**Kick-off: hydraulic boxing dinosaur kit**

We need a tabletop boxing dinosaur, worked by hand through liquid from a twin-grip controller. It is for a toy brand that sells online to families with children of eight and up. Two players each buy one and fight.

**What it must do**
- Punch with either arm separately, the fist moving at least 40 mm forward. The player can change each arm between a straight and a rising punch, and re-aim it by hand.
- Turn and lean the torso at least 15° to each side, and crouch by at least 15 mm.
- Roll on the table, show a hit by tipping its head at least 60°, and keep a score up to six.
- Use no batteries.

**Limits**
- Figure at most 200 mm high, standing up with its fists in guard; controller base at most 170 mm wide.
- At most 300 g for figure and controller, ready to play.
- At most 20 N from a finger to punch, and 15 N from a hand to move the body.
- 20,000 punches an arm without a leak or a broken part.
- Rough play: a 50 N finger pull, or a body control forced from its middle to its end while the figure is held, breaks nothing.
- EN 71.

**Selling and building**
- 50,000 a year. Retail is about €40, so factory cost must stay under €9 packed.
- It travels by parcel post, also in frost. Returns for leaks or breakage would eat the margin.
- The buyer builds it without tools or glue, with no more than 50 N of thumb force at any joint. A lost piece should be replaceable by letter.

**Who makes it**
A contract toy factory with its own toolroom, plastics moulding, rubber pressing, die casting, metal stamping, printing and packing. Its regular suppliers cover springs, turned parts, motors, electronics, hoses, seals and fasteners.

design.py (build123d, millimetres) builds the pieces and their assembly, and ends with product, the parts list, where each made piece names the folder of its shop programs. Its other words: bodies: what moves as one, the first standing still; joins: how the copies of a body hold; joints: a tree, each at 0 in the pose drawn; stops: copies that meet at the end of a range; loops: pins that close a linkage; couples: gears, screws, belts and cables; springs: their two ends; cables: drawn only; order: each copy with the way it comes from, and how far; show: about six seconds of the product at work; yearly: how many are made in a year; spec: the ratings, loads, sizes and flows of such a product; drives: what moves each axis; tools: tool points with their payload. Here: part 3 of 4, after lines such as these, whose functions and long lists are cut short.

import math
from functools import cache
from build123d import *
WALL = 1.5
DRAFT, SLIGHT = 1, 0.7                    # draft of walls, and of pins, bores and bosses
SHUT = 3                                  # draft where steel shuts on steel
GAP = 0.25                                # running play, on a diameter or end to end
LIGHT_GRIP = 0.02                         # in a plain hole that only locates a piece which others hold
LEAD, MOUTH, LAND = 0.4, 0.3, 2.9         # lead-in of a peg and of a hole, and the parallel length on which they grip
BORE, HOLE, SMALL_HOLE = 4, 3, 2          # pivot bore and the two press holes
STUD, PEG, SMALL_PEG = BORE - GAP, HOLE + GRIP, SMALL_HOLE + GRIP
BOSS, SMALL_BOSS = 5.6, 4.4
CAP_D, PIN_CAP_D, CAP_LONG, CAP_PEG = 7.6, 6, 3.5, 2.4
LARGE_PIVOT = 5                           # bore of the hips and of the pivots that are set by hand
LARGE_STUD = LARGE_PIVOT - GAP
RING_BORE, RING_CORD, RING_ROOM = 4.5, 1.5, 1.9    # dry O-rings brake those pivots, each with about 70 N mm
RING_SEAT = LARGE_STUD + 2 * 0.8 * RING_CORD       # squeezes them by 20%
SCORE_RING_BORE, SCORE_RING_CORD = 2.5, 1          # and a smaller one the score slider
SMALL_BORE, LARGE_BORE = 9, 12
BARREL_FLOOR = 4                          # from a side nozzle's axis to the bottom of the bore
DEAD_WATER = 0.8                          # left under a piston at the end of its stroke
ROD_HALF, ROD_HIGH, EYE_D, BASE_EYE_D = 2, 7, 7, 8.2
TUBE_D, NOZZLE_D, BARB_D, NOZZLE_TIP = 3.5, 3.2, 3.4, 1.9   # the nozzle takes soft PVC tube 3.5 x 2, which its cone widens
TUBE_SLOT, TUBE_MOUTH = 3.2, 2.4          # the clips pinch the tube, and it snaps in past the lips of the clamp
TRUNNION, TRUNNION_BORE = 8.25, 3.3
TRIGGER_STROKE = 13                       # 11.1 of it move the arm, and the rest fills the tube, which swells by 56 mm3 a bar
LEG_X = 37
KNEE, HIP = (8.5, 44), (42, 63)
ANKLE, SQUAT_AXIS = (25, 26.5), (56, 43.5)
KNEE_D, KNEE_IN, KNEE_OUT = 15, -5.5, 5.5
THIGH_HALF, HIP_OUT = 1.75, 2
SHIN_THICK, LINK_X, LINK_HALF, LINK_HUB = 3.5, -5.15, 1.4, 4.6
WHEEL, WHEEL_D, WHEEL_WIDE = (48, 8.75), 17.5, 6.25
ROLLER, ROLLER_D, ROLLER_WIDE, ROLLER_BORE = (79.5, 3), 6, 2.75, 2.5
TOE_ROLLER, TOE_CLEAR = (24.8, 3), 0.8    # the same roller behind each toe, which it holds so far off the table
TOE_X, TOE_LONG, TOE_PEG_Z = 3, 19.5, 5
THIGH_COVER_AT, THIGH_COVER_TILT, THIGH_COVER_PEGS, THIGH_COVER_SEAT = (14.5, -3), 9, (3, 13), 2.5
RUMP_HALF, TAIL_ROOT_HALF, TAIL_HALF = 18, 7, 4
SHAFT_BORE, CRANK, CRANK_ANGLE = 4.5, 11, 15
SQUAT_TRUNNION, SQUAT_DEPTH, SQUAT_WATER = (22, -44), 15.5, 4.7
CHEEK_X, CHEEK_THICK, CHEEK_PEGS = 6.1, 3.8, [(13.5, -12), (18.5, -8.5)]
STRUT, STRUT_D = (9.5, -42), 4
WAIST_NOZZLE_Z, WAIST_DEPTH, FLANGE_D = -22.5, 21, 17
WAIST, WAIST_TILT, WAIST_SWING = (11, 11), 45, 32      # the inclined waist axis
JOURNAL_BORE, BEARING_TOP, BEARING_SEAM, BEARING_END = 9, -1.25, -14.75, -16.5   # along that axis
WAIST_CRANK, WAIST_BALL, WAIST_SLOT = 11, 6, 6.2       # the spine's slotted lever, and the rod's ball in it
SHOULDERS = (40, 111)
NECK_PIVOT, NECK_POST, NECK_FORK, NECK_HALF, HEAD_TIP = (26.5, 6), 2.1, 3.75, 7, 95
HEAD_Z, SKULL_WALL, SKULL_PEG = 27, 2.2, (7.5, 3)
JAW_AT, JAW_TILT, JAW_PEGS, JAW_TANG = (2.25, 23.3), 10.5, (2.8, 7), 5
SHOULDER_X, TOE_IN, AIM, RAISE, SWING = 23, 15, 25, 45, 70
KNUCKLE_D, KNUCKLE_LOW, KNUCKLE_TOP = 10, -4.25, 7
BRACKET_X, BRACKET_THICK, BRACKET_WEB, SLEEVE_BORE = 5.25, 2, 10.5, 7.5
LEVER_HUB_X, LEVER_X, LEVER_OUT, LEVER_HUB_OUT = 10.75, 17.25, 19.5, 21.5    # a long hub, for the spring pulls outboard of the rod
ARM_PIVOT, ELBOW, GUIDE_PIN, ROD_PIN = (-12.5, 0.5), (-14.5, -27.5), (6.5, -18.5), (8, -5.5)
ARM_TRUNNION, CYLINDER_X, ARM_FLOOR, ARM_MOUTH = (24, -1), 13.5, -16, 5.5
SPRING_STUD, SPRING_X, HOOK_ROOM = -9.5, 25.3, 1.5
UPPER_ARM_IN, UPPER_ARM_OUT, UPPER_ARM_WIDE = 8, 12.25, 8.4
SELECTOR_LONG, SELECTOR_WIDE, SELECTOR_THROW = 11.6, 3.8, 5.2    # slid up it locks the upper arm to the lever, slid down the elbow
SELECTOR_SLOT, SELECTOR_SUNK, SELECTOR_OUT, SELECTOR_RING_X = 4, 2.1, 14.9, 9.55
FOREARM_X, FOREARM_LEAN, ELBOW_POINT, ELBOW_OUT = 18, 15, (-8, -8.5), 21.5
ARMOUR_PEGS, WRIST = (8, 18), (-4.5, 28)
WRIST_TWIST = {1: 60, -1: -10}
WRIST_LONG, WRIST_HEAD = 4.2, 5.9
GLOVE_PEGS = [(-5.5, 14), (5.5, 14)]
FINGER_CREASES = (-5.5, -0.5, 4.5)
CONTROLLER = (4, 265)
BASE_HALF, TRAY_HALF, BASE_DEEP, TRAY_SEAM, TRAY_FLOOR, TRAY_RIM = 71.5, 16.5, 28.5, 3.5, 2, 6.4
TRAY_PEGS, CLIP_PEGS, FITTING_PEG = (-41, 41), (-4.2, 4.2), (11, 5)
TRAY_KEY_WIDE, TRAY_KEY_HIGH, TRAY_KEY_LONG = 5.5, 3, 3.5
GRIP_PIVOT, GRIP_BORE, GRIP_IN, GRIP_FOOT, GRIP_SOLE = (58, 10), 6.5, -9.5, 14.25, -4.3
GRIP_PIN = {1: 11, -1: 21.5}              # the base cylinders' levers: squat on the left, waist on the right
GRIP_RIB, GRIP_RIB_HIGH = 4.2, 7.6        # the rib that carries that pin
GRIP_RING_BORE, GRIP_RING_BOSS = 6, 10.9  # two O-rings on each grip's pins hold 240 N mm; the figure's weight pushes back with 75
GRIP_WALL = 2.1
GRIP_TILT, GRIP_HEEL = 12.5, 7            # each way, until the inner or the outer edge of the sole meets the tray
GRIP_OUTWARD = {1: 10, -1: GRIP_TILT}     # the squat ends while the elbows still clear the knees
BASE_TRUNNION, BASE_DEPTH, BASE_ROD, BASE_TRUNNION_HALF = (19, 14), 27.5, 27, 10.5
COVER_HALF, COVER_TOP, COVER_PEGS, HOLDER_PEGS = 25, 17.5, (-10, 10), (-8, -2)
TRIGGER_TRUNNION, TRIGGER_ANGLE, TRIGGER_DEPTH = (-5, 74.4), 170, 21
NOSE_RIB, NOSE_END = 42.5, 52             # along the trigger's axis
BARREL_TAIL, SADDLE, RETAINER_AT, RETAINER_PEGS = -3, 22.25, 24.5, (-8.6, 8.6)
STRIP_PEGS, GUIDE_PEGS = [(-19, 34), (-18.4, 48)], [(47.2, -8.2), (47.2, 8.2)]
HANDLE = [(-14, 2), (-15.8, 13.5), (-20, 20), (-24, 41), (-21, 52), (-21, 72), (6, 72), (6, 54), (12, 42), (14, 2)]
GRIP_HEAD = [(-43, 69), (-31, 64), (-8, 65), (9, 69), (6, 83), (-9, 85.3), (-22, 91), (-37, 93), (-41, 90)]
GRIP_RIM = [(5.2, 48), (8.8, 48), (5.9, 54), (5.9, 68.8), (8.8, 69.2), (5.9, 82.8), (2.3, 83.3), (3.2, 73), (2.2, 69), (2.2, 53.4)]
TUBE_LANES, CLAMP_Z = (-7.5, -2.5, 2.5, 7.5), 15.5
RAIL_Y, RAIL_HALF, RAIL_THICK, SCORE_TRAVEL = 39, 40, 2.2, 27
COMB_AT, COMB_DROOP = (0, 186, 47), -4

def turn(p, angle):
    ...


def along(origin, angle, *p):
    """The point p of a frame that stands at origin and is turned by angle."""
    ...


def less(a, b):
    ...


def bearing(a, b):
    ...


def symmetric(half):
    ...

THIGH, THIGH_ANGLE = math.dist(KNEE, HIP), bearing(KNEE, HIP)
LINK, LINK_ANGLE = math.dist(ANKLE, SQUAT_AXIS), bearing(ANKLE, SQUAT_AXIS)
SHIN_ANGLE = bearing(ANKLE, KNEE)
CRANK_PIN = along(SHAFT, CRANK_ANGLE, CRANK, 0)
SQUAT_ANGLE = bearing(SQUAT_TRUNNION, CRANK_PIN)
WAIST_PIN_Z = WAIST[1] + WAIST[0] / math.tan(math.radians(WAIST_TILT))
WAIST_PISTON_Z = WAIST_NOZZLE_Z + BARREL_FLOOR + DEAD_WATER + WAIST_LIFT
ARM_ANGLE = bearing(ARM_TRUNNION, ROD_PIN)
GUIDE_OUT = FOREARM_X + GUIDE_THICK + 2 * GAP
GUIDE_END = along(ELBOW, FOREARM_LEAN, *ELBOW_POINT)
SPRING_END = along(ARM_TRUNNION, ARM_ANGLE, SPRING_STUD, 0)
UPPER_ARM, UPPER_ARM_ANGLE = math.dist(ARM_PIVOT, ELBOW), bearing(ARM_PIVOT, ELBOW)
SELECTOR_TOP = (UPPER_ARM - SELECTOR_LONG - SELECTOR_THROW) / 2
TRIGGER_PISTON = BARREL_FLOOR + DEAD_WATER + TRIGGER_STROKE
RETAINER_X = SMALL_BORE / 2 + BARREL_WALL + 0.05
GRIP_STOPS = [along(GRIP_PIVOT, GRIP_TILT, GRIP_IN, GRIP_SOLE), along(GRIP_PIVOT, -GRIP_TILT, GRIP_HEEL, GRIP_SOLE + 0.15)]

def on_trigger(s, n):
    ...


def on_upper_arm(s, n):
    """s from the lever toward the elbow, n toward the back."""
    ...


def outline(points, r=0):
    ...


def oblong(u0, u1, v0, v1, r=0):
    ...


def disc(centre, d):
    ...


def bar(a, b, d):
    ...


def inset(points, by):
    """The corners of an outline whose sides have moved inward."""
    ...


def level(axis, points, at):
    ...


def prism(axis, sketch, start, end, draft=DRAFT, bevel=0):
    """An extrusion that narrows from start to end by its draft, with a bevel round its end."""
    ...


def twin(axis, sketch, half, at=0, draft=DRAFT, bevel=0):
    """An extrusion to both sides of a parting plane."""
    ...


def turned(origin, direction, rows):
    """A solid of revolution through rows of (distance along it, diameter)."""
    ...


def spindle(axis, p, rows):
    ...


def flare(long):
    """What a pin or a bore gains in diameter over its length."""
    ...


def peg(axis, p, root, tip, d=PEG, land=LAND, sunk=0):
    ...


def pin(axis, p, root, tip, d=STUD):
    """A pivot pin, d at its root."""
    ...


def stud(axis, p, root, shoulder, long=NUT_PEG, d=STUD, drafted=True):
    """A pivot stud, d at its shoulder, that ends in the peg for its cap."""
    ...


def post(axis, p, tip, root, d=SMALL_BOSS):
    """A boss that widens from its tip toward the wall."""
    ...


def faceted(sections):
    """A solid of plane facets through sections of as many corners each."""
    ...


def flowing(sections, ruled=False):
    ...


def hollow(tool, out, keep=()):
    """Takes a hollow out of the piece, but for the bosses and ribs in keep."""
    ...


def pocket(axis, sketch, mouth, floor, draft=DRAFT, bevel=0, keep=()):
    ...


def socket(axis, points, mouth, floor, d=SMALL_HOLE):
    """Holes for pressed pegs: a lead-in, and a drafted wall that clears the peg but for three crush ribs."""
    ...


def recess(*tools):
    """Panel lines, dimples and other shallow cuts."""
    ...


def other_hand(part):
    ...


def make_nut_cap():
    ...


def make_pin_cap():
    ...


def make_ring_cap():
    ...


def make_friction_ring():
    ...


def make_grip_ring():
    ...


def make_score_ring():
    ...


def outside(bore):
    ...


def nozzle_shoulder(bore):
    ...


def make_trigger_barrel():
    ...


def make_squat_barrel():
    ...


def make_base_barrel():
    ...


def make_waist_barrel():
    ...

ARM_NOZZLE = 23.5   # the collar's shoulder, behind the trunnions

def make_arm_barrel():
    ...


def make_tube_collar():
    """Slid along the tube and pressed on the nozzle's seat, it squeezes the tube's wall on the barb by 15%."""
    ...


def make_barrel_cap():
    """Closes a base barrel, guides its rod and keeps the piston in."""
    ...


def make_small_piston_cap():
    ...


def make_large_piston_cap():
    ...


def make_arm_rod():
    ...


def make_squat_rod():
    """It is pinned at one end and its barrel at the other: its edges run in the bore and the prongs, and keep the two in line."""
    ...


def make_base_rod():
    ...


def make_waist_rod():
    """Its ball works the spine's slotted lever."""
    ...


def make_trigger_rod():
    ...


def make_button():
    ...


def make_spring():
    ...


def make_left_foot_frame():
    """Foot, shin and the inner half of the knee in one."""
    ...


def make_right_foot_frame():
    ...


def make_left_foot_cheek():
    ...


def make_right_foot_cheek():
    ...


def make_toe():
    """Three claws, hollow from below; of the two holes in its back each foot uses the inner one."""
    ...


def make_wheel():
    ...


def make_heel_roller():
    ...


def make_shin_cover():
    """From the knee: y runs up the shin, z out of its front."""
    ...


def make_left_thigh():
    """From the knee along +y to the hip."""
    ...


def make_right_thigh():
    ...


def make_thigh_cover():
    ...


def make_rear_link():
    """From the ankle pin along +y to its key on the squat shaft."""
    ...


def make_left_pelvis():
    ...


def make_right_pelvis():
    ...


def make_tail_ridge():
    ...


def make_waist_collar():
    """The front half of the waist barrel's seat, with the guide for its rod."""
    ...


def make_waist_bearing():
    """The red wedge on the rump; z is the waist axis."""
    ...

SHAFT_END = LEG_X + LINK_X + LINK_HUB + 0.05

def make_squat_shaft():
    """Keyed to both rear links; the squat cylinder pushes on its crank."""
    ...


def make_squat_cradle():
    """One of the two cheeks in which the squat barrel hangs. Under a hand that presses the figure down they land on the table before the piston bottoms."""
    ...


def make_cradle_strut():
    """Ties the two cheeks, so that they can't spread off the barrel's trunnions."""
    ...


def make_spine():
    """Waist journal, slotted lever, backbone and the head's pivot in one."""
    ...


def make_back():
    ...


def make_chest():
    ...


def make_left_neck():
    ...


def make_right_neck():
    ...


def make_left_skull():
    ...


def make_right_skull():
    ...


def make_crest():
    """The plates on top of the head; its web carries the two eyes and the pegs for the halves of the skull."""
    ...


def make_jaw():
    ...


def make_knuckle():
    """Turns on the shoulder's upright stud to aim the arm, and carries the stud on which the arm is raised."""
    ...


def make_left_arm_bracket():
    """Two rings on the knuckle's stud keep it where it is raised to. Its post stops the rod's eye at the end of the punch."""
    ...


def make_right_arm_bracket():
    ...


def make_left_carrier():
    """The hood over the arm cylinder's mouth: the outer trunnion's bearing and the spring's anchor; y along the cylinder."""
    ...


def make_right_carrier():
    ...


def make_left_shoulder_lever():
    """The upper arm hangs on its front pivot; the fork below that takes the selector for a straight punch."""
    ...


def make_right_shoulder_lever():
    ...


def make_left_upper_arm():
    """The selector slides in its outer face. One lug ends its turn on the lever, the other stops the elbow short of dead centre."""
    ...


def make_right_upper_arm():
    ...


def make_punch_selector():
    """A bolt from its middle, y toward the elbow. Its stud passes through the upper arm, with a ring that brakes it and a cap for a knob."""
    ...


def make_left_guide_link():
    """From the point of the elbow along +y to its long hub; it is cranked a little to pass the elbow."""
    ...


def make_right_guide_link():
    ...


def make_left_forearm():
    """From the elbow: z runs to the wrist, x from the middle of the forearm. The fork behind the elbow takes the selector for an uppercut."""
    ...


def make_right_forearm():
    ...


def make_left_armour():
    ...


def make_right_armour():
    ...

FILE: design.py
def glove_half(pegged):
    """From the wrist: z runs to the knuckles, and the thumb is toward -y."""
    def section(x, shrink, crown):
        def top(y):
            return 23 - crown - 0.014 * y * y
        fingers = [point for y in FINGER_CREASES for point in ((y - 0.7, top(y - 0.7)), (y, top(y) - 0.6), (y + 0.7, top(y + 0.7)))]
        front, back, low = -12 + shrink, 11.8 - shrink, 5.4 + crown / 5
        return level("x", [(front + 2, low), (front + 0.2, low + 2), (front, top(front) - 3 + crown / 5), (front + 2, top(front + 2)), *fingers, (back - 2, top(back - 2)), (back, top(back) - 3 + crown / 5), (back - 0.4, low + 2), (back - 2, low)], x)

    def room(x, half, low, high):
        return level("x", symmetric([(half - 1.4, low), (half, low + 1.4), (half, high - 3), (half - 1.4, high - 1), (2, high)]), x)

    with BuildPart() as p:
        add(flowing([section(-1, -0.1, -0.1), section(3.5, 0.15, 0.4), section(6.6, 0.6, 1.8), section(8.6, 1.3, 4.2), section(9.6, 2.2, 7)]))
        split(bisect_by=Plane.YZ, keep=Keep.TOP)
        add([faceted([level("x", [(0.6 - d, low), (d - 1.1, low), (d, 8), (-d - 0.4, 8)], x) for x, d, low in ((0, 9.7, 0), (4.4, 9.1, 0.1), (7.6, 5.8, 0.2))]), prism("x", [(-14.2, 11.4), (-14.2, 14), (-12.8, 15.4), (-10.6, 15.4), (-10.6, 10), (-13, 10)], 0, 7.4, bevel=0.6)])
        recess(*[prism("x", oblong(y - 0.6, y + 0.6, 8.6, 16), 9.7, 9.2, 30) for y in FINGER_CREASES])
        hollow(faceted([room(0, 10.1, 6.6, 20.8), room(3.5, 9.9, 6.8, 20.4), room(6, 9.4, 7.4, 19.4), room(7.8, 8.4, 8.4, 17.2)]), (-1, 0, 0), keep=[post("x", at, 0, 11, BOSS) for at in GLOVE_PEGS])
        pocket("x", [(-7.4, 1.5), (-4.7, 1.5), (-4.7, WRIST_LONG), (4.7, WRIST_LONG), (4.7, 1.5), (7, 1.5), (7.6, 9), (-7.8, 9)], 0, 4.8, bevel=0.8)
        pocket("x", oblong(-12, -7, 1.5, 5), 0, 1.5, SHUT)
        low, high = (WRIST_LONG - RING_ROOM) / 2, (WRIST_LONG + RING_ROOM) / 2
        hollow(spindle("z", (0, 0), [(-1, LARGE_PIVOT), (low, LARGE_PIVOT), (low, RING_SEAT), (high, RING_SEAT), (high, LARGE_PIVOT), (5, LARGE_PIVOT)]) & Solid.make_box(4, 8, 8, Plane((0, -4, -2))), (-1, 0, 0))
        if pegged:
            add([peg("x", at, 0, -4) for at in GLOVE_PEGS])
        else:
            socket("x", GLOVE_PEGS, 0, 6.5, HOLE)
    return p.part


def make_pegged_glove_half():
    return glove_half(True)


def make_socket_glove_half():
    return other_hand(glove_half(False))


# ---------------------------------------------------------------- controller
def make_base_tray():
    inner, (trunnion_x, trunnion_z) = TRAY_HALF - 1.8, BASE_TRUNNION
    with BuildPart() as p:
        floor = oblong(-BASE_HALF, BASE_HALF, -TRAY_HALF, TRAY_HALF)
        add([prism("z", floor, TRAY_SEAM, 0), prism("z", floor, TRAY_SEAM, TRAY_RIM)])
        add([prism("z", oblong(side * (BASE_HALF - 2.1), side * (BASE_HALF - 0.1), -TRAY_HALF + 0.1, TRAY_HALF - 0.1), TRAY_RIM, 12) for side in (1, -1)])
        pocket("z", oblong(2.1 - BASE_HALF, BASE_HALF - 2.1, -inner, inner), TRAY_RIM, TRAY_FLOOR)
        add([prism("z", oblong(side * trunnion_x - 4, side * trunnion_x + 4, hand * 7.7, hand * (BASE_TRUNNION_HALF - 0.1)), TRAY_FLOOR, trunnion_z) for side in (1, -1) for hand in (1, -1)])
        add([prism("z", oblong(side * (COVER_HALF + 1), side * (GRIP_STOPS[0][0] - TRAY_KEY_WIDE / 2), end * 12.2, end * (inner + 0.6)), TRAY_FLOOR - 1, TRAY_RIM - 0.1) for side in (1, -1) for end in (1, -1)])
        add([post("z", (0, y), 10, TRAY_FLOOR, BOSS) for y in COVER_PEGS])
        recess(*[spindle("y", (side * GRIP_PIVOT[0], GRIP_PIVOT[1]), [(-TRAY_HALF - 1, GRIP_RING_BOSS + GAP), (TRAY_HALF + 1, GRIP_RING_BOSS + GAP)]) for side in (1, -1)])
        heels = [(side * GRIP_STOPS[1][0], along(GRIP_PIVOT, -tilt, GRIP_HEEL, GRIP_SOLE + 0.15)[1]) for side, tilt in GRIP_OUTWARD.items()]
        for x, z in [(side * GRIP_STOPS[0][0], GRIP_STOPS[0][1]) for side in (1, -1)] + heels:   # the grips' stops: cross ribs whose ends key into the walls
            left, right = x - TRAY_KEY_WIDE / 2, x + TRAY_KEY_WIDE / 2
            add(prism("z", oblong(left, right, -inner - 0.5, inner + 0.5), TRAY_FLOOR - 1, z - 0.4, 0))
            for end in (1, -1):
                add(prism("z", oblong(left, right, end * 10.5, end * (inner + 0.5)), z - 1, z - 0.02, 0))
                add(twin("z", oblong(left, right, end * (TRAY_HALF - 1), end * (TRAY_HALF + TRAY_KEY_LONG)), TRAY_KEY_HIGH / 2, TRAY_SEAM, 0, 0.2))
        recess(*[spindle("y", (side * trunnion_x, trunnion_z), [(-12, TRUNNION_BORE), (12, TRUNNION_BORE)]) for side in (1, -1)])
        socket("z", [(0, y) for y in COVER_PEGS], 10, TRAY_FLOOR, HOLE)
        add([peg("y", (x, TRAY_SEAM), side * TRAY_HALF, side * (TRAY_HALF + 5), sunk=1) for x in TRAY_PEGS for side in (1, -1)])
        add([peg("x", (y, TRAY_SEAM), side * BASE_HALF, side * (BASE_HALF + 3.3), sunk=1) for y in CLIP_PEGS for side in (1, -1)])
    return p.part


def make_base_wall():
    """The front wall; turned round, it is the rear one."""
    profile = symmetric([(BASE_HALF - 0.6, 0.2), (69.5, 14), (59, 21), (48, 14), (33.5, 14), (31, 21), (26, 22), (19.5, 19), (18.5, 11)])
    face, pivots = 2.2 - BASE_DEEP, [(side * GRIP_PIVOT[0], GRIP_PIVOT[1]) for side in (1, -1)]
    pegs, fittings = [(x, TRAY_SEAM) for x in TRAY_PEGS], [(side * FITTING_PEG[0], FITTING_PEG[1]) for side in (1, -1)]
    keys, wide, high = [side * x for x, z in GRIP_STOPS for side in (1, -1)], TRAY_KEY_WIDE / 2 + 0.4, TRAY_KEY_HIGH / 2 + 0.01   # the keys wedge in their draft
    key_seats = [prism("y", oblong(side * (GRIP_STOPS[0][0] - wide - WALL), side * BASE_HALF, 0, TRAY_SEAM + high + WALL), -TRAY_HALF, face, -SLIGHT) for side in (1, -1)]
    with BuildPart() as p:
        add(prism("y", profile, -TRAY_HALF, face, bevel=1))
        add(faceted([level("y", symmetric([(x, low), (x, top - 1), (x - 1, top)]), y) for y, x, low, top in ((-TRAY_HALF, BASE_HALF, 0, 7.2), (4 - BASE_DEEP, BASE_HALF - 0.2, 0.1, 7), (-BASE_DEEP, BASE_HALF - 3, 0.2, 5))]))
        add([post("y", at, -BASE_DEEP, face + 1, BOSS) for at in fittings])
        for side in (1, -1):
            add(prism("y", disc((side * 24.8, 15.4), 9), face + 1, face - 1.2, bevel=0.5))
            recess(prism("y", disc((side * 24.8, 15.4), 3), face - 1.2, face), prism("y", [(side * x, z) for x, z in ((50.5, 10.5), (59, 17.5), (66, 12.5), (66.5, 8.8), (52.5, 8.8))], face, face + 0.6, 20),
                   *[prism("y", [(side * (x + dx), z) for dx, z in ((0, 12), (2.8, 12), (5.4, 8.6), (2.6, 8.6))], face, face + 0.6, 20) for x in (33.5, 38.5, 43.5)])
            add(prism("y", [(side * x, z) for x, z in ((54, 11), (59, 15.2), (63.4, 11.8), (63.4, 11))], face + 0.7, face, 20))
        pocket("y", inset(profile, WALL), -TRAY_HALF, face + 1.8, bevel=0.6, keep=key_seats + [post("y", at, -TRAY_HALF, face, BOSS) for at in pegs] + [post("y", at, -TRAY_HALF, face, GRIP_RING_BOSS) for at in pivots] + [post("y", at, face + 4, face, BOSS) for at in fittings])
        for x in keys:
            pocket("y", oblong(x - wide, x + wide, TRAY_SEAM - high, TRAY_SEAM + high), -TRAY_HALF, face + 1.5, SLIGHT)
        for side in (1, -1):
            pocket("y", oblong(side * (GRIP_STOPS[0][0] + wide + WALL), side * (GRIP_STOPS[1][0] - wide - WALL), 1.7, 4.3), -TRAY_HALF, face + 1.5, SLIGHT)
        socket("y", pegs, -TRAY_HALF, face + 1.5, HOLE)
        seat = GRIP_BORE - GAP + RING_SEAT - LARGE_STUD
        for at in pivots:
            add(prism("y", disc(at, GRIP_RING_BOSS), -TRAY_HALF - 1.2, RING_ROOM - TRAY_HALF, SLIGHT))
            hollow(spindle("y", at, [(RING_ROOM - TRAY_HALF, seat + 0.2), (RING_ROOM - TRAY_HALF - 0.1, seat + 0.02), (-TRAY_HALF, seat - 0.02), (-TRAY_HALF, GRIP_BORE + flare(8)), (face + 2, GRIP_BORE)]), (0, 1, 0))
        socket("y", fittings, -BASE_DEEP, face + 4, HOLE)
    return p.part


def make_base_cover():
    """Closes the seats of the base barrels' trunnions."""
    half, (trunnion_x, trunnion_z) = TRAY_HALF - 0.1, BASE_TRUNNION
    with BuildPart() as p:
        add(prism("z", oblong(-COVER_HALF, COVER_HALF, -half, half), TRAY_RIM, COVER_TOP, bevel=2))
        seats = [prism("z", oblong(side * (trunnion_x - 5), side * COVER_HALF, hand * 7.7, hand * BASE_TRUNNION_HALF), trunnion_z, COVER_TOP, -DRAFT) for side in (1, -1) for hand in (1, -1)]
        pocket("z", oblong(WALL - COVER_HALF, COVER_HALF - WALL, WALL - half, half - WALL), TRAY_RIM, COVER_TOP - WALL, bevel=1.2, keep=seats + [post("z", (0, y), 10, COVER_TOP, 4.2) for y in COVER_PEGS])
        for side in (1, -1):
            pocket("z", oblong(side * 8, side * (COVER_HALF + 2), -8.3, 8.3), TRAY_RIM, COVER_TOP + 0.5, SHUT)
        recess(*[spindle("y", (side * trunnion_x, trunnion_z), [(-12, TRUNNION_BORE), (12, TRUNNION_BORE)]) for side in (1, -1)])
        add([peg("z", (0, y), 10, 5) for y in COVER_PEGS] + [peg("z", (0, y), COVER_TOP, COVER_TOP + 2.4, sunk=1) for y in HOLDER_PEGS])
    return p.part


def comb_teeth(y0, y1, root, tip):
    """Five teeth between which the four tubes are wedged."""
    pitch = TUBE_LANES[1] - TUBE_LANES[0]
    half = (pitch - TUBE_SLOT) / 2
    return [prism("z", oblong(x - half, x + half, y0, y1), root, tip, SLIGHT) for x in [*(lane - pitch / 2 for lane in TUBE_LANES), TUBE_LANES[-1] + pitch / 2]]


def make_tube_holder():
    with BuildPart() as p:
        add(prism("z", symmetric([(2.2, -11.5), (3.6, -10), (3.6, 3), (11, 9), (11, 14)]), 0, 2, 0))
        add(comb_teeth(10, 13.5, 2, 6.2))
        socket("z", [(0, y) for y in HOLDER_PEGS], 0, 2, HOLE)
    return p.part


def make_tube_comb():
    """The tubes are threaded over its two rails and under its bridge."""
    under, over = -TUBE_D / 2, TUBE_D / 2
    with BuildPart() as p:
        add(prism("z", oblong(-12.5, 12.5, -6, 6, 1.5), under - WALL, under, 0))
        add(comb_teeth(-5, 5, under, over + WALL) + [prism("z", oblong(-10, 10, -1.5, 1.5), over, over + WALL, 0)])
        for x in TUBE_LANES:
            hollow(faceted([level("z", [(x + u, y) for u, y in symmetric([(over + wide, -long), (over + wide, long)])], z) for z, wide, long in ((under - WALL, 0.15, 1.9), (over, 0.08, 1.6))]), (0, 0, -1))
    return p.part


def make_tube_clamp():
    """On the front wall; y from that wall's face. Its keyholes pinch the tubes and take their pull off the nozzles."""
    pegs = [(side * FITTING_PEG[0], FITTING_PEG[1]) for side in (1, -1)]
    with BuildPart() as p:
        add(prism("y", symmetric([(14, 1.5), (14, CLAMP_Z - TUBE_D / 2)]), 0, -3.6, bevel=1))
        for side in (1, -1):
            add(faceted([level("y", [(side * x, z) for x, z in points], y) for y, points in ((0, [(11, 0), (18.5, 0), (18.2, 20), (14.5, 20)]), (-2.5, [(11.1, 0.1), (18.4, 0.1), (18.1, 19.5), (14.6, 19.5)]), (-6, [(12.5, 0.3), (17, 0.3), (17, 6), (14.5, 6)]))]))
            pocket("y", [(side * x, z) for x, z in ((13.6, 1.6), (16.8, 1.6), (16.6, 8), (14, 8))], 0, -3.4)
        add(prism("y", oblong(-11.4, 11.4, 12, CLAMP_Z + 2.6), 0, -2.8, 0))
        recess(*[prism("y", sketch, 0, -3, 0) for x in TUBE_LANES for sketch in (disc((x, CLAMP_Z), TUBE_SLOT), [(x + u, CLAMP_Z + z) for u, z in symmetric([(TUBE_MOUTH / 2, 0), (TUBE_MOUTH / 2, 1.8), (TUBE_SLOT / 2, 2.6)])])])
        recess(prism("y", symmetric([(9.4, 1), (7, 9)]), -3.6, -2.4, 20))
        add([peg("y", at, 0, 5.5, sunk=1) for at in pegs])
    return p.part


def make_end_clip():
    with BuildPart() as p:
        add([prism("z", sketch, 0, 3.5, bevel=0.5) for sketch in (oblong(-8, -0.6, -3.2, 3.2, 1.8), oblong(0.6, 8, -3.2, 3.2, 1.8), oblong(-3, 3, -2.4, 2.4))])
        socket("z", [(x, 0) for x in CLIP_PEGS], 0, 3.5, HOLE)
    return p.part


def make_score_rail():
    """On the rear wall; z from the height of its pegs."""
    plan = symmetric([(RAIL_HALF, BASE_DEEP), (RAIL_HALF - 4, RAIL_Y + 5.5)])
    with BuildPart() as p:
        add(twin("z", plan, RAIL_THICK / 2, draft=0) + [prism("z", plan, RAIL_THICK / 2, RAIL_THICK / 2 + 0.8, 0)])
        recess(prism("z", symmetric([(RAIL_HALF - 1, BASE_DEEP - 1), (RAIL_HALF - 5, RAIL_Y + 4.3)]), RAIL_THICK / 2 + 0.8, RAIL_THICK / 2, 0))
        recess(prism("z", bar((CLIP_PEGS[0] - SCORE_TRAVEL, RAIL_Y), (CLIP_PEGS[1] + SCORE_TRAVEL, RAIL_Y), BORE), -2, 2, 0),
               *[prism("z", oblong(x - 0.5, x + 0.5, RAIL_Y - 7.5, RAIL_Y - 4.5), RAIL_THICK / 2, RAIL_THICK / 2 - 0.4, 0) for x in range(-SCORE_TRAVEL, SCORE_TRAVEL + 1, SCORE_TRAVEL // 3)])
        add([peg("y", (side * FITTING_PEG[0], 0), BASE_DEEP, BASE_DEEP - 5.5, sunk=2) for side in (1, -1)])
    return p.part


def make_score_slider():
    with BuildPart() as p:
        add([prism("z", symmetric([(0.8, -6), (7, -3), (7, 4)]), 0, 2, 0), prism("z", bar((0, -3), (0, 2.5), 2), 2, 5, bevel=0.4)])
        add([stud("z", (x, 0), 0, -RAIL_THICK - GAP, 3.2) for x in CLIP_PEGS] + [pin("z", (0, 0), 0, -RAIL_THICK, SCORE_RING_BORE)])
    return p.part

def grip(pin_z):
    """From its pivot: x outward. The shell is open toward the other grip."""
    def box(s0, s1, n0, n1):
        return [on_trigger(s, n) for s, n in ((s0, n0), (s1, n0), (s1, n1), (s0, n1))]

    guide_pegs, retainer_pegs, eye = [on_trigger(*at) for at in GUIDE_PEGS], [on_trigger(RETAINER_AT, n) for n in RETAINER_PEGS], ROD_HALF + GAP
    nose = [on_trigger(s, n) for n, s in symmetric([(11.5, 30), (11.5, NOSE_END - 2), (8.5, NOSE_END)])]
    with BuildPart() as p:
        add([prism("x", HANDLE, GRIP_IN, 8.6, bevel=3.6), prism("x", oblong(-GRIP_FOOT, GRIP_FOOT, GRIP_SOLE, 8), GRIP_IN, 8.2, SLIGHT, 1.2)])
        add([prism("x", GRIP_HEAD, GRIP_IN, 10, bevel=2.4), prism("x", nose, GRIP_IN, 0, bevel=1), prism("x", box(30, NOSE_END - 0.1, -7.4, 7.4), GRIP_IN, 7.6, bevel=1.6)])
        add([prism("x", outline([(-9, 7), (9.5, 7), (5.5, 39), (-13, 39)], 2), 8, 9.8, bevel=0.8), prism("x", bar((-32, 69.5), (-33.5, 78), 3.6), 9, 11, bevel=0.6), prism("x", disc(TRIGGER_TRUNNION, 6.5), 9, 11, bevel=0.6)])
        add([prism("x", bar((y + 0.3, z), (y + 1.6, z), 1.3), GRIP_IN, 4, SLIGHT) for y, z in ((-20.6, 23), (-21.7, 29), (-22.8, 35), (-23.8, 40.5))])
        add([prism("x", bar((-33.4, 69.6), (-29, 67.6), 2.4), 9, 10.9, bevel=0.5), prism("x", bar((-9.6, 72), (-7.4, 78.4), 1.8), 9, 11.2, bevel=0.4)])
        for side in (1, -1):   # the slanted ribs of the nose
            add(faceted([[(x, *on_trigger(s, side * n)) for x, n in ((-1, 6.9), (6.4, 6.9), (-1, 11.2))] for s in (NOSE_RIB + 1.2, NOSE_RIB + 2.8)]))
        recess(prism("x", disc(on_trigger(29.5, -4.6), 2.4), 10, 9.4), prism("x", [(-0.2, 57.5), (1.8, 57.5), (1.8, 65.5), (-3.4, 64.4), (-3.4, 63), (-0.2, 63)], 8.6, 8.2, 20))
        recess(prism("x", disc((0.5, 34.5), 3), 9.8, 9.3), prism("x", [(-16.5, 53), (-1, 53), (-1, 62), (-16.5, 62)], 8.6, 8.2, 20))
        bosses = [post("x", at, GRIP_IN, 10, BOSS) for at in STRIP_PEGS] + [prism("x", oblong(-eye - GRIP_RIB, -eye - 0.05, pin_z - GRIP_RIB_HIGH / 2, pin_z + GRIP_RIB_HIGH / 2), -3, 10, -SLIGHT)]
        rim = prism("x", GRIP_RIM, GRIP_IN, 10, -SLIGHT)
        pocket("x", inset(HANDLE, GRIP_WALL), GRIP_IN, 8.6 - GRIP_WALL, bevel=2.4, keep=[*bosses, rim])
        pocket("x", oblong(3.2 - GRIP_FOOT, GRIP_FOOT - 3.2, GRIP_SOLE + 2, 6.5), GRIP_IN, 8.2 - 2, bevel=0.6, keep=bosses[-1:])
        pocket("x", oblong(-6, 6, GRIP_SOLE - 1, 0), GRIP_IN, -4.5, SHUT)   # clears the base barrel's cap
        ribs = [prism("x", box(NOSE_RIB + 0.12, NOSE_RIB + WALL, -12, 12), GRIP_IN, 10, -SLIGHT), prism("x", box(SADDLE - WALL / 2, SADDLE + WALL / 2, -14, 14), 0, 10, -SLIGHT), post("x", TRIGGER_TRUNNION, 6, 10, 6.4),
                *[prism("x", bar(on_trigger(RETAINER_AT, n), on_trigger(RETAINER_AT, 2 * n), BOSS - 0.4), -RETAINER_X, 10, -SLIGHT) for n in RETAINER_PEGS]]
        # the barrel's tail thrusts on this abutment, so that its trunnion only locates it
        abutment = [prism("x", box(BARREL_TAIL - 1.9, BARREL_TAIL - 0.05, -3.5, 3.5), -3, 10, -SLIGHT), prism("x", box(-14, BARREL_TAIL - 1, -0.9, 0.9), -3, 10, -SLIGHT)]
        pocket("x", inset(GRIP_HEAD, WALL), GRIP_IN, 10 - WALL, bevel=1.6, keep=[*ribs, *abutment, rim])
        pocket("x", box(27.5, NOSE_RIB + 0.12, -10, 10), GRIP_IN, -WALL, keep=ribs)
        pocket("x", box(27.5, NOSE_END - WALL - 0.1, -5.1, 5.1), GRIP_IN, 7.6 - WALL, bevel=0.9, keep=ribs)
        pocket("x", box(27.5, NOSE_RIB + 0.12, -5.9, 5.9), GRIP_IN, 7.6 - WALL, bevel=1.8, keep=ribs)
        pocket("x", box(NOSE_RIB - 1, NOSE_END + 1, -ROD_HIGH / 2 - 0.75, ROD_HIGH / 2 + 0.75), GRIP_IN, ROD_HALF + GAP / 2, SHUT)
        recess(turned((0, *TRIGGER_TRUNNION), (0, *turn((1, 0), TRIGGER_ANGLE)), [(20, outside(SMALL_BORE) + 0.1), (26, outside(SMALL_BORE) + 0.1)]))
        pocket("x", outline([on_trigger(s, n) for s, n in ((5, -3), (9, -6), (20.5, -6), (20.5, 5.6), (9, 5.6), (5, 2.5))], 1.5), 10, 7, 10)
        pocket("x", oblong(-eye - 0.5, 5.6, pin_z - 4.2, pin_z + 10.5), 9.8, 0, SHUT)
        hollow(spindle("x", TRIGGER_TRUNNION, [(6, PEG + 2 * MOUTH), (6 + MOUTH, PEG - LIGHT_GRIP), (11, PEG - LIGHT_GRIP)]), (-1, 0, 0))
        socket("x", STRIP_PEGS, GRIP_IN, 2, HOLE)
        socket("x", guide_pegs, GRIP_IN, -2, HOLE)
        socket("x", retainer_pegs, -RETAINER_X, 4, HOLE)
        for side in (1, -1):   # a flute lets the core reach under each pivot pin
            pocket("x", oblong(side * (GRIP_FOOT - 0.7), side * (GRIP_FOOT + 9), GRIP_SOLE - 1, 3.8), GRIP_IN, 0, SHUT)
            add(peg("y", (0, 0), side * (GRIP_FOOT - 1.2), side * (TRAY_HALF + 4.5), GRIP_BORE - GAP, land=8))
        add([peg("y", (0, pin_z), -eye - 1, ROD_HALF + 2, LARGE_STUD, land=8), prism("x", GRIP_RIM, GRIP_IN, GRIP_IN - 1.5, bevel=0.7)])
    return p.part


def make_left_grip():
    return grip(GRIP_PIN[1])


def make_right_grip():
    return other_hand(grip(GRIP_PIN[-1]))


@cache
def make_left_grip_strip():
    with BuildPart() as p:
        add(prism("x", [(-20.3, 21), (-24, 41), (-21, 52), (-21, 66), (-10, 66), (-10, 44), (-12, 39), (-11, 21)], GRIP_IN, GRIP_IN - 1.8, bevel=0.6))
        add([peg("x", at, GRIP_IN, GRIP_IN + 4) for at in STRIP_PEGS])
    return p.part


def make_right_grip_strip():
    return other_hand(make_left_grip_strip())


def make_trigger_guide():
    """Closes the slot in which the trigger rod runs; z from the grip's rim, y along the rod."""
    with BuildPart() as p:
        add(prism("z", oblong(-11.5, 11.5, -4.6, 4.6, 1), 0, -2, bevel=0.5))
        depth = -GRIP_IN - ROD_HALF - GAP / 2
        add(prism("z", oblong(-ROD_HIGH / 2, ROD_HIGH / 2, -4.5, 4.5), 0, depth))
        pocket("z", oblong(-2, 2, -3, 3), depth, 0)
        recess(prism("z", oblong(-9.5, 9.5, 1.6, 3.2), -2, -1.2))
        add([peg("z", (n, 0), 0, 4) for s, n in GUIDE_PEGS])
    return p.part


def make_barrel_retainer():
    """Keeps the mouth of a trigger barrel in its saddle, and covers the rod as far as its guide; z from the barrel's side, y along the barrel."""
    face = GRIP_IN + RETAINER_X
    with BuildPart() as p:
        add([prism("z", oblong(-10.6, 10.6, -2.2, 3, 0.8), face, 0), prism("z", oblong(-9.5, 9.5, 0, NOSE_RIB - RETAINER_AT - 1, 0.8), face, face + WALL)])
        recess(prism("z", oblong(-3, 3, 11.5, 13.5), face, face + 0.5))
        add([peg("z", (n, 0), 0, 4) for n in RETAINER_PEGS])
    return p.part


# ---------------------------------------------------------------- where the pieces stand; 1 is the left side, -1 the right
SIDES = {1: "left", -1: "right"}
PELVIS = Pos(0, *HIP)
TORSO_AT = Pos(0, *SHOULDERS)
HEAD = TORSO_AT * Pos(0, 0, HEAD_Z)
BASE = Pos(*CONTROLLER, 0)
SQUAT_BARREL = PELVIS * Pos(0, *SQUAT_TRUNNION) * Rot(SQUAT_ANGLE, 0, 0) * Rot(0, 180, 0)   # its nozzle points to the rear
SQUAT_PISTON = SQUAT_BARREL * Pos(0, BARREL_FLOOR + SQUAT_WATER, 0)
WAIST_BARREL = PELVIS * Plane((0, 0, WAIST_NOZZLE_Z), x_dir=(0, 1, 0), z_dir=(1, 0, 0)).location
WAIST_PISTON = PELVIS * Pos(0, 0, WAIST_PISTON_Z) * Rot(90, 0, 0)
WAIST_AXIS = PELVIS * Pos(0, *WAIST) * Rot(WAIST_TILT, 0, 0)
SLIDER = BASE * Pos(0, RAIL_Y, FITTING_PEG[1] + RAIL_THICK / 2)
COMB = Pos(*COMB_AT) * Rot(COMB_DROOP, 0, 0)


def leg(side, at=(0, 0), angle=0, x=0):
    return Pos(side * (LEG_X + x), *at) * Rot(angle, 0, 0)


def outward(side, x, at):
    """Turns a cap's z outward along x."""
    return Pos(side * x, *at) * Rot(0, side * 90, 0)


def arm(side):
    return TORSO_AT * Pos(side * SHOULDER_X, 0, 0) * Rot(0, 0, -side * TOE_IN)


def carrier(side):
    return arm(side) * Pos(0, *ARM_TRUNNION) * Rot(ARM_ANGLE, 0, 0)


def arm_barrel(side):
    return carrier(side) * Pos(side * CYLINDER_X, 0, 0)


def arm_piston(side):
    return arm_barrel(side) * Pos(0, ARM_FLOOR + DEAD_WATER, 0)


def arm_collar(side):
    return arm_barrel(side) * Pos(0, -ARM_NOZZLE, 0) * Rot(90, 0, 0)


def spring(side):
    return arm(side) * Pos(side * SPRING_X, *ROD_PIN) * Rot(ARM_ANGLE + 90, 0, 0) * Pos(0, 0, PIN_CAP_D / 2 + 0.05)


def selector(side):
    return arm(side) * Pos(0, *on_upper_arm(SELECTOR_TOP + SELECTOR_LONG / 2, 0)) * Rot(UPPER_ARM_ANGLE, 0, 0) * Rot(0, 90 - side * 90, 0)


def forearm(side):
    return arm(side) * Pos(side * FOREARM_X, *ELBOW) * Rot(FOREARM_LEAN, 0, 0)


def guide_link(side):
    return arm(side) * Pos(side * (GUIDE_OUT + FOREARM_X) / 2, *GUIDE_END) * Rot(bearing(GUIDE_END, GUIDE_PIN), 0, 0)


def glove(side):
    return forearm(side) * Pos(0, *WRIST) * Rot(0, 0, WRIST_TWIST[side])


def rings(side):
    """Two on the shoulder's upright stud, two on the knuckle's stud and one on the wrist."""
    stack = (RING_ROOM / 2, 3 * RING_ROOM / 2)
    return [*(arm(side) * Pos(0, 0, KNUCKLE_TOP - s) for s in stack), *(arm(side) * outward(side, BRACKET_X + s, (0, 0)) for s in stack), glove(side) * Pos(0, 0, WRIST_LONG / 2)]


def handle(side):
    return BASE * Pos(side * GRIP_PIVOT[0], 0, GRIP_PIVOT[1])


def trigger_barrel(side):
    return handle(side) * Pos(0, *TRIGGER_TRUNNION) * Rot(TRIGGER_ANGLE, 0, 0)


def trigger_piston(side):
    return trigger_barrel(side) * Pos(0, TRIGGER_PISTON, 0)


def base_reach(side):
    return less(along(GRIP_PIVOT, 0, 0, GRIP_PIN[side]), BASE_TRUNNION)


def base_barrel(side):
    x, z = base_reach(side)
    return BASE * Plane((side * BASE_TRUNNION[0], 0, BASE_TRUNNION[1]), x_dir=(0, -side, 0), z_dir=(-side * z, 0, x)).location


def base_piston(side):
    return base_barrel(side) * Pos(0, math.hypot(*base_reach(side)) - BASE_ROD, 0)


def side_collar(barrel, bore):
    return barrel * Pos(0, 0, nozzle_shoulder(bore))


def copies(piece, places):
    return [place * piece for place in places]


if __name__ == "__main__":
    nut_cap, pin_cap, ring_cap, collar = make_nut_cap(), make_pin_cap(), make_ring_cap(), make_tube_collar()
    small_cap, large_cap = make_small_piston_cap(), make_large_piston_cap()
    assembly = Compound(children=[
        leg(1) * make_left_foot_frame(),  # Left foot frame-1
        leg(-1) * make_right_foot_frame(),  # Right foot frame-1
        leg(1) * make_left_foot_cheek(),  # Left foot cheek-1
        leg(-1) * make_right_foot_cheek(),  # Right foot cheek-1
        *copies(make_toe(), [leg(s, x=TOE_X) for s in SIDES]),  # Toe
        *copies(make_wheel(), [leg(s, WHEEL, x=GAP + WHEEL_WIDE / 2) for s in SIDES]),  # Wheel
        *copies(make_heel_roller(), [leg(s, at, x=GAP + ROLLER_WIDE / 2) for at in (ROLLER, TOE_ROLLER) for s in SIDES]),  # Heel roller
        *copies(make_shin_cover(), [leg(s, KNEE, SHIN_ANGLE) for s in SIDES]),  # Shin cover
        leg(1, KNEE, THIGH_ANGLE) * make_left_thigh(),  # Left thigh-1
        leg(-1, KNEE, THIGH_ANGLE) * make_right_thigh(),  # Right thigh-1
        *copies(make_thigh_cover(), [leg(s, along(KNEE, THIGH_ANGLE, *THIGH_COVER_AT), THIGH_ANGLE + THIGH_COVER_TILT) for s in SIDES]),  # Thigh cover
        *copies(make_rear_link(), [leg(s, ANKLE, LINK_ANGLE, LINK_X) for s in SIDES]),  # Rear link
        *copies(nut_cap, [outward(s, x, at) for x, at in ((LEG_X + KNEE_OUT + GAP, KNEE), (LEG_X + HIP_OUT + GAP, HIP), (SHAFT_END, SQUAT_AXIS)) for s in SIDES]),  # Nut cap
        PELVIS * make_left_pelvis(),  # Left pelvis-1
        PELVIS * make_right_pelvis(),  # Right pelvis-1
        PELVIS * make_tail_ridge(),  # Tail ridge-1
        PELVIS * make_waist_collar(),  # Waist collar-1
        WAIST_AXIS * make_waist_bearing(),  # Waist bearing-1
        WAIST_BARREL * make_waist_barrel(),  # Waist barrel-1
        WAIST_PISTON * make_waist_rod(),  # Waist rod-1
        Pos(0, *SQUAT_AXIS) * Rot(CRANK_ANGLE, 0, 0) * make_squat_shaft(),  # Squat shaft-1
        *copies(make_squat_cradle(), [PELVIS * Pos(s * (CHEEK_X + CHEEK_THICK / 2), 0, 0) for s in SIDES]),  # Squat cradle
        PELVIS * Pos(0, *STRUT) * make_cradle_strut(),  # Cradle strut-1
        SQUAT_BARREL * make_squat_barrel(),  # Squat barrel-1
        SQUAT_PISTON * make_squat_rod(),  # Squat rod-1
        TORSO_AT * make_spine(),  # Spine-1
        TORSO_AT * make_back(),  # Back-1
        TORSO_AT * make_chest(),  # Chest-1
        TORSO_AT * make_left_neck(),  # Left neck-1
        TORSO_AT * make_right_neck(),  # Right neck-1
        HEAD * make_left_skull(),  # Left skull-1
        HEAD * make_right_skull(),  # Right skull-1
        HEAD * make_crest(),  # Crest-1
        TORSO_AT * Pos(0, *JAW_AT) * Rot(JAW_TILT, 0, 0) * make_jaw(),  # Jaw-1
        *copies(make_knuckle(), [arm(s) * Rot(0, 0, 90 - s * 90) for s in SIDES]),  # Knuckle
        arm(1) * make_left_arm_bracket(),  # Left arm bracket-1
        arm(-1) * make_right_arm_bracket(),  # Right arm bracket-1
        carrier(1) * make_left_carrier(),  # Left carrier-1
        carrier(-1) * make_right_carrier(),  # Right carrier-1
        *copies(make_arm_barrel(), map(arm_barrel, SIDES)),  # Arm barrel
        *copies(make_arm_rod(), map(arm_piston, SIDES)),  # Arm rod
        *copies(make_spring(), map(spring, SIDES)),  # Return spring
        arm(1) * make_left_shoulder_lever(),  # Left shoulder lever-1
        arm(-1) * make_right_shoulder_lever(),  # Right shoulder lever-1
        arm(1) * make_left_upper_arm(),  # Left upper arm-1
        arm(-1) * make_right_upper_arm(),  # Right upper arm-1
        *copies(make_punch_selector(), map(selector, SIDES)),  # Punch selector
        guide_link(1) * make_left_guide_link(),  # Left guide link-1
        guide_link(-1) * make_right_guide_link(),  # Right guide link-1
        forearm(1) * make_left_forearm(),  # Left forearm-1
        forearm(-1) * make_right_forearm(),  # Right forearm-1
        forearm(1) * make_left_armour(),  # Left armour-1
        forearm(-1) * make_right_armour(),  # Right armour-1
        *copies(make_pegged_glove_half(), map(glove, SIDES)),  # Pegged glove half
        *copies(make_socket_glove_half(), map(glove, SIDES)),  # Socket glove half
        *copies(nut_cap, [arm(s) * outward(s, x, at) for x, at in ((LEVER_HUB_OUT + GAP, (0, 0)), (LEVER_OUT + GAP, ARM_PIVOT), (ELBOW_OUT + GAP, ELBOW), (GUIDE_OUT, GUIDE_PIN)) for s in SIDES]),  # Nut cap
        *copies(pin_cap, [arm(s) * outward(s, x, at) for x, at in ((GUIDE_OUT, GUIDE_END), (SPRING_X + HOOK_ROOM / 2, ROD_PIN), (SPRING_X + HOOK_ROOM / 2, SPRING_END)) for s in SIDES]),  # Pin cap
        *copies(pin_cap, [*(selector(s) * outward(-1, GAP - UPPER_ARM_IN, (0, 0)) for s in SIDES), PELVIS * outward(-1, ROD_HALF + GAP, CRANK_PIN)]),  # Pin cap
        *copies(ring_cap, [arm(s) * Pos(0, 0, KNUCKLE_TOP + GAP) for s in SIDES]),  # Ring cap
        *copies(ring_cap, [leg(s) * outward(-s, LINK_HALF + GAP - LINK_X, ANKLE) for s in SIDES]),  # Ring cap
        *copies(make_friction_ring(), rings(1) + rings(-1)),  # Friction ring
        *copies(make_grip_ring(), [handle(s) * Pos(0, end * (TRAY_HALF - RING_ROOM / 2), 0) * Rot(90, 0, 0) for s in SIDES for end in (1, -1)]),  # Grip ring
        SLIDER * Pos(0, 0, -RAIL_THICK / 2) * make_score_ring(),  # Score ring-1
        *copies(make_score_ring(), [selector(s) * outward(1, SELECTOR_RING_X, (0, 0)) for s in SIDES]),  # Selector ring
        BASE * make_base_tray(),  # Base tray-1
        *copies(make_base_wall(), [BASE, BASE * Rot(0, 0, 180)]),  # Base wall
        BASE * make_base_cover(),  # Base cover-1
        BASE * Pos(0, 0, COVER_TOP) * make_tube_holder(),  # Tube holder-1
        BASE * Pos(0, -BASE_DEEP, 0) * make_tube_clamp(),  # Tube clamp-1
        *copies(make_end_clip(), [BASE * outward(s, BASE_HALF, (0, TRAY_SEAM)) * Rot(0, 0, 90) for s in SIDES] + [SLIDER * Pos(0, 0, -RAIL_THICK - GAP) * Rot(180, 0, 0)]),  # End clip
        BASE * Pos(0, 0, FITTING_PEG[1]) * make_score_rail(),  # Score rail-1
        SLIDER * make_score_slider(),  # Score slider-1
        handle(1) * make_left_grip(),  # Left grip-1
        handle(-1) * make_right_grip(),  # Right grip-1
        handle(1) * make_left_grip_strip(),  # Left grip strip-1
        handle(-1) * make_right_grip_strip(),  # Right grip strip-1
        *copies(make_trigger_guide(), [trigger_barrel(s) * outward(s, GRIP_IN, (GUIDE_PEGS[0][0], 0)) for s in SIDES]),  # Trigger guide
        *copies(make_barrel_retainer(), [trigger_barrel(s) * outward(s, -RETAINER_X, (RETAINER_AT, 0)) for s in SIDES]),  # Barrel retainer
        *copies(make_trigger_barrel(), map(trigger_barrel, SIDES)),  # Trigger barrel
        *copies(make_trigger_rod(), map(trigger_piston, SIDES)),  # Trigger rod
        *copies(make_button(), [trigger_barrel(s) * Pos(0, NOSE_END + TRIGGER_STROKE, 0) for s in SIDES]),  # Button
        *copies(make_base_barrel(), map(base_barrel, SIDES)),  # Base barrel
        *copies(make_base_rod(), map(base_piston, SIDES)),  # Base rod
        *copies(make_barrel_cap(), [base_barrel(s) * Pos(0, BARREL_FLOOR + BASE_DEPTH, 0) for s in SIDES]),  # Barrel cap
        *copies(small_cap, [*map(arm_piston, SIDES), *map(trigger_piston, SIDES), SQUAT_PISTON]),  # Small piston cap
        *copies(large_cap, [*map(base_piston, SIDES), WAIST_PISTON]),  # Large piston cap
        *copies(collar, [*map(arm_collar, SIDES), *(side_collar(trigger_barrel(s), SMALL_BORE) for s in SIDES), *(side_collar(base_barrel(s), LARGE_BORE) for s in SIDES)]),  # Tube collar
        *copies(collar, [side_collar(SQUAT_BARREL, SMALL_BORE), side_collar(WAIST_BARREL, LARGE_BORE)]),  # Tube collar
        COMB * make_tube_comb(),  # Tube comb-1
    ])

# ---------------------------------------------------------------- the product
RED, DARK, GREY, BLUE = "#d8211f plastic", "#454648 plastic", "#b4b6b8 plastic", "#1b93c4 clear plastic"
MOULDINGS = {
    RED: ["Toe", "Heel roller", "Shin cover", "Thigh cover", "Tail ridge", "Waist bearing", "Waist rod", "Squat cradle", "Squat rod", "Spine", "Back", "Chest",
          "Left neck", "Right neck", "Left skull", "Right skull", "Left carrier", "Right carrier", "Arm rod", "Left shoulder lever", "Right shoulder lever",
          "Left upper arm", "Right upper arm", "Left forearm", "Right forearm", "Pegged glove half", "Socket glove half", "Pin cap", "Left grip", "Right grip",
          "Base rod", "Barrel cap", "Cradle strut", "Punch selector", "Barrel retainer"],
    DARK: ["Left foot frame", "Right foot frame", "Left foot cheek", "Right foot cheek", "Left thigh", "Right thigh", "Rear link", "Left pelvis", "Right pelvis",
           "Squat shaft", "Knuckle", "Left guide link", "Right guide link", "Ring cap", "Tube clamp", "Score rail"],
    GREY: ["Nut cap", "Waist collar", "Crest", "Jaw", "Left arm bracket", "Right arm bracket", "Left armour", "Right armour", "Base tray", "Base wall", "Base cover",
           "Left grip strip", "Right grip strip", "Trigger guide", "Trigger rod", "Button"],
    BLUE: ["Wheel", "Waist barrel", "Squat barrel", "Arm barrel", "Trigger barrel", "Base barrel", "Tube collar", "Tube holder", "Tube comb", "End clip", "Score slider"]}


def made(name, material, finish):
    return {"folder": name.lower().replace(" ", "_"), "material": material, "finish": finish}


pieces = {name: made(name, "ABS", finish) for finish, names in MOULDINGS.items() for name in names}
pieces |= {name: made(name, "silicone", "#8c1a24 rubber") for name in ("Small piston cap", "Large piston cap")}
pieces |= {"Return spring": made("Return spring", "stainless steel 304", "stainless steel"),
           "Friction ring": {"bought": f"ORING {RING_BORE}x{RING_CORD}"}, "Grip ring": {"bought": f"ORING {GRIP_RING_BORE}x{RING_CORD}"},
           **{name: {"bought": f"ORING {SCORE_RING_BORE}x{SCORE_RING_CORD}"} for name in ("Score ring", "Selector ring")}}


def at(place, *p):
    return [round(v, 3) for v in (place * Pos(*p)).position]


def toward(place, *d):
    return [round(v, 6) for v in (place * Pos(*d)).position - place.position]


X, Y, Z = (1, 0, 0), (0, 1, 0), (0, 0, 1)
bodies = {"left foot": []}
joins, joints, loops, couples, stops, springs, drives, tools = [], [], [], [], [], [], [], []


def press(piece, *others):
    joins.extend([piece, other, "press"] for other in others)


def joint(name, kind, on, moves, members, place, point, axis, **more):
    bodies[moves] = members
    joints.append({"name": name, "type": kind, "on": on, "moves": moves, "at": at(place, *point), "axis": toward(place, *axis), **more})


def loop(a, b, place, point, axis, **more):
    loops.append({"between": [a, b], "at": at(place, *point), "axis": toward(place, *axis), **more})


def foot(n, hand):
    return [f"{hand} foot frame-1", f"{hand} foot cheek-1", f"Toe-{n}", f"Shin cover-{n}", f"Nut cap-{n}", f"Ring cap-{2 + n}"]


# legs: thigh, pelvis, rear link and shin make a four-bar on each side, and the squat shaft ties the two
bodies["left foot"] = foot(1, "Left")
joint("left knee", "hinge", "left foot", "left thigh", ["Left thigh-1", "Thigh cover-1"], leg(1, KNEE), (0, 0, 0), X)
joint("left hip", "hinge", "left thigh", "pelvis", ["Left pelvis-1", "Right pelvis-1", "Tail ridge-1", "Waist collar-1", "Waist bearing-1", "Waist barrel-1", "Tube collar-8",
      "Squat cradle-1", "Squat cradle-2", "Cradle strut-1", "Nut cap-3", "Nut cap-4"], leg(1, HIP), (0, 0, 0), X)
joint("squat shaft", "hinge", "pelvis", "rear links", ["Squat shaft-1", "Rear link-1", "Rear link-2", "Nut cap-5", "Nut cap-6", "Pin cap-9"], Pos(0, *SQUAT_AXIS), (RUMP_HALF, 0, 0), X)
joint("right hip", "hinge", "pelvis", "right thigh", ["Right thigh-1", "Thigh cover-2"], leg(-1, HIP), (0, 0, 0), X)
joint("right knee", "hinge", "right thigh", "right foot", foot(2, "Right"), leg(-1, KNEE), (0, 0, 0), X)
joint("squat cylinder", "hinge", "pelvis", "squat barrel", ["Squat barrel-1", "Tube collar-7"], SQUAT_BARREL, (0, 0, 0), X)
joint("squat piston", "slide", "squat barrel", "squat rod", ["Squat rod-1", "Small piston cap-5"], SQUAT_PISTON, (0, 0, 0), Y)
loop("squat rod", "rear links", PELVIS, (0, *CRANK_PIN), X)
press("Left pelvis-1", "Right pelvis-1", "Tail ridge-1", "Waist collar-1", "Waist bearing-1", "Squat cradle-1", "Nut cap-3")
press("Right pelvis-1", "Waist collar-1", "Waist bearing-1", "Squat cradle-2", "Nut cap-4")
press("Squat shaft-1", "Nut cap-5", "Nut cap-6", "Pin cap-9")
press("Cradle strut-1", "Squat cradle-1", "Squat cradle-2")
press("Squat barrel-1", "Tube collar-7")
press("Waist barrel-1", "Tube collar-8")

# waist and head
joint("waist", "hinge", "pelvis", "torso", ["Spine-1", "Back-1", "Chest-1", "Ring cap-1", "Ring cap-2"], WAIST_AXIS, (0, 0, BEARING_END / 2), Z)
joint("waist piston", "slide", "pelvis", "waist rod", ["Waist rod-1", "Large piston cap-3"], WAIST_PISTON, (0, 0, 0), Y)
loop("torso", "waist rod", PELVIS, (-WAIST_CRANK, 0, WAIST_PIN_Z), X, type="slot", along=list(Y))
joint("head", "hinge", "torso", "head", ["Left neck-1", "Right neck-1", "Left skull-1", "Right skull-1", "Crest-1", "Jaw-1"], TORSO_AT, (0, *NECK_PIVOT), (-1, 0, 0), range=[0, HEAD_TIP])
stops += [{"joint": "head", "at": 0, "between": ["Left neck-1", "Back-1"]}, {"joint": "head", "at": HEAD_TIP, "between": ["Left neck-1", "Spine-1"]}]
press("Spine-1", "Back-1")
press("Back-1", "Chest-1", "Ring cap-1", "Ring cap-2")
press("Left neck-1", "Right neck-1", "Jaw-1", "Left skull-1")
press("Right neck-1", "Jaw-1", "Right skull-1")
press("Crest-1", "Left skull-1", "Right skull-1")

# the controller stands on the table at the end of the tubes
press("Base tray-1", "Base wall-1", "Base wall-2", "Base cover-1", "End clip-1", "End clip-2")
press("Base cover-1", "Tube holder-1")
press("Base wall-1", "Tube clamp-1")
press("Base wall-2", "Score rail-1")
press("Score slider-1", "End clip-3")
joint("score", "slide", "left foot", "score slider", ["Score slider-1", "End clip-3", "Score ring-1"], SLIDER, (0, 0, 0), X, range=[-SCORE_TRAVEL, SCORE_TRAVEL], holds_by=["Score ring-1", "Score rail-1"])
stops += [{"joint": "score", "at": end, "between": ["Score slider-1", "Score rail-1"]} for end in (-SCORE_TRAVEL, SCORE_TRAVEL)]
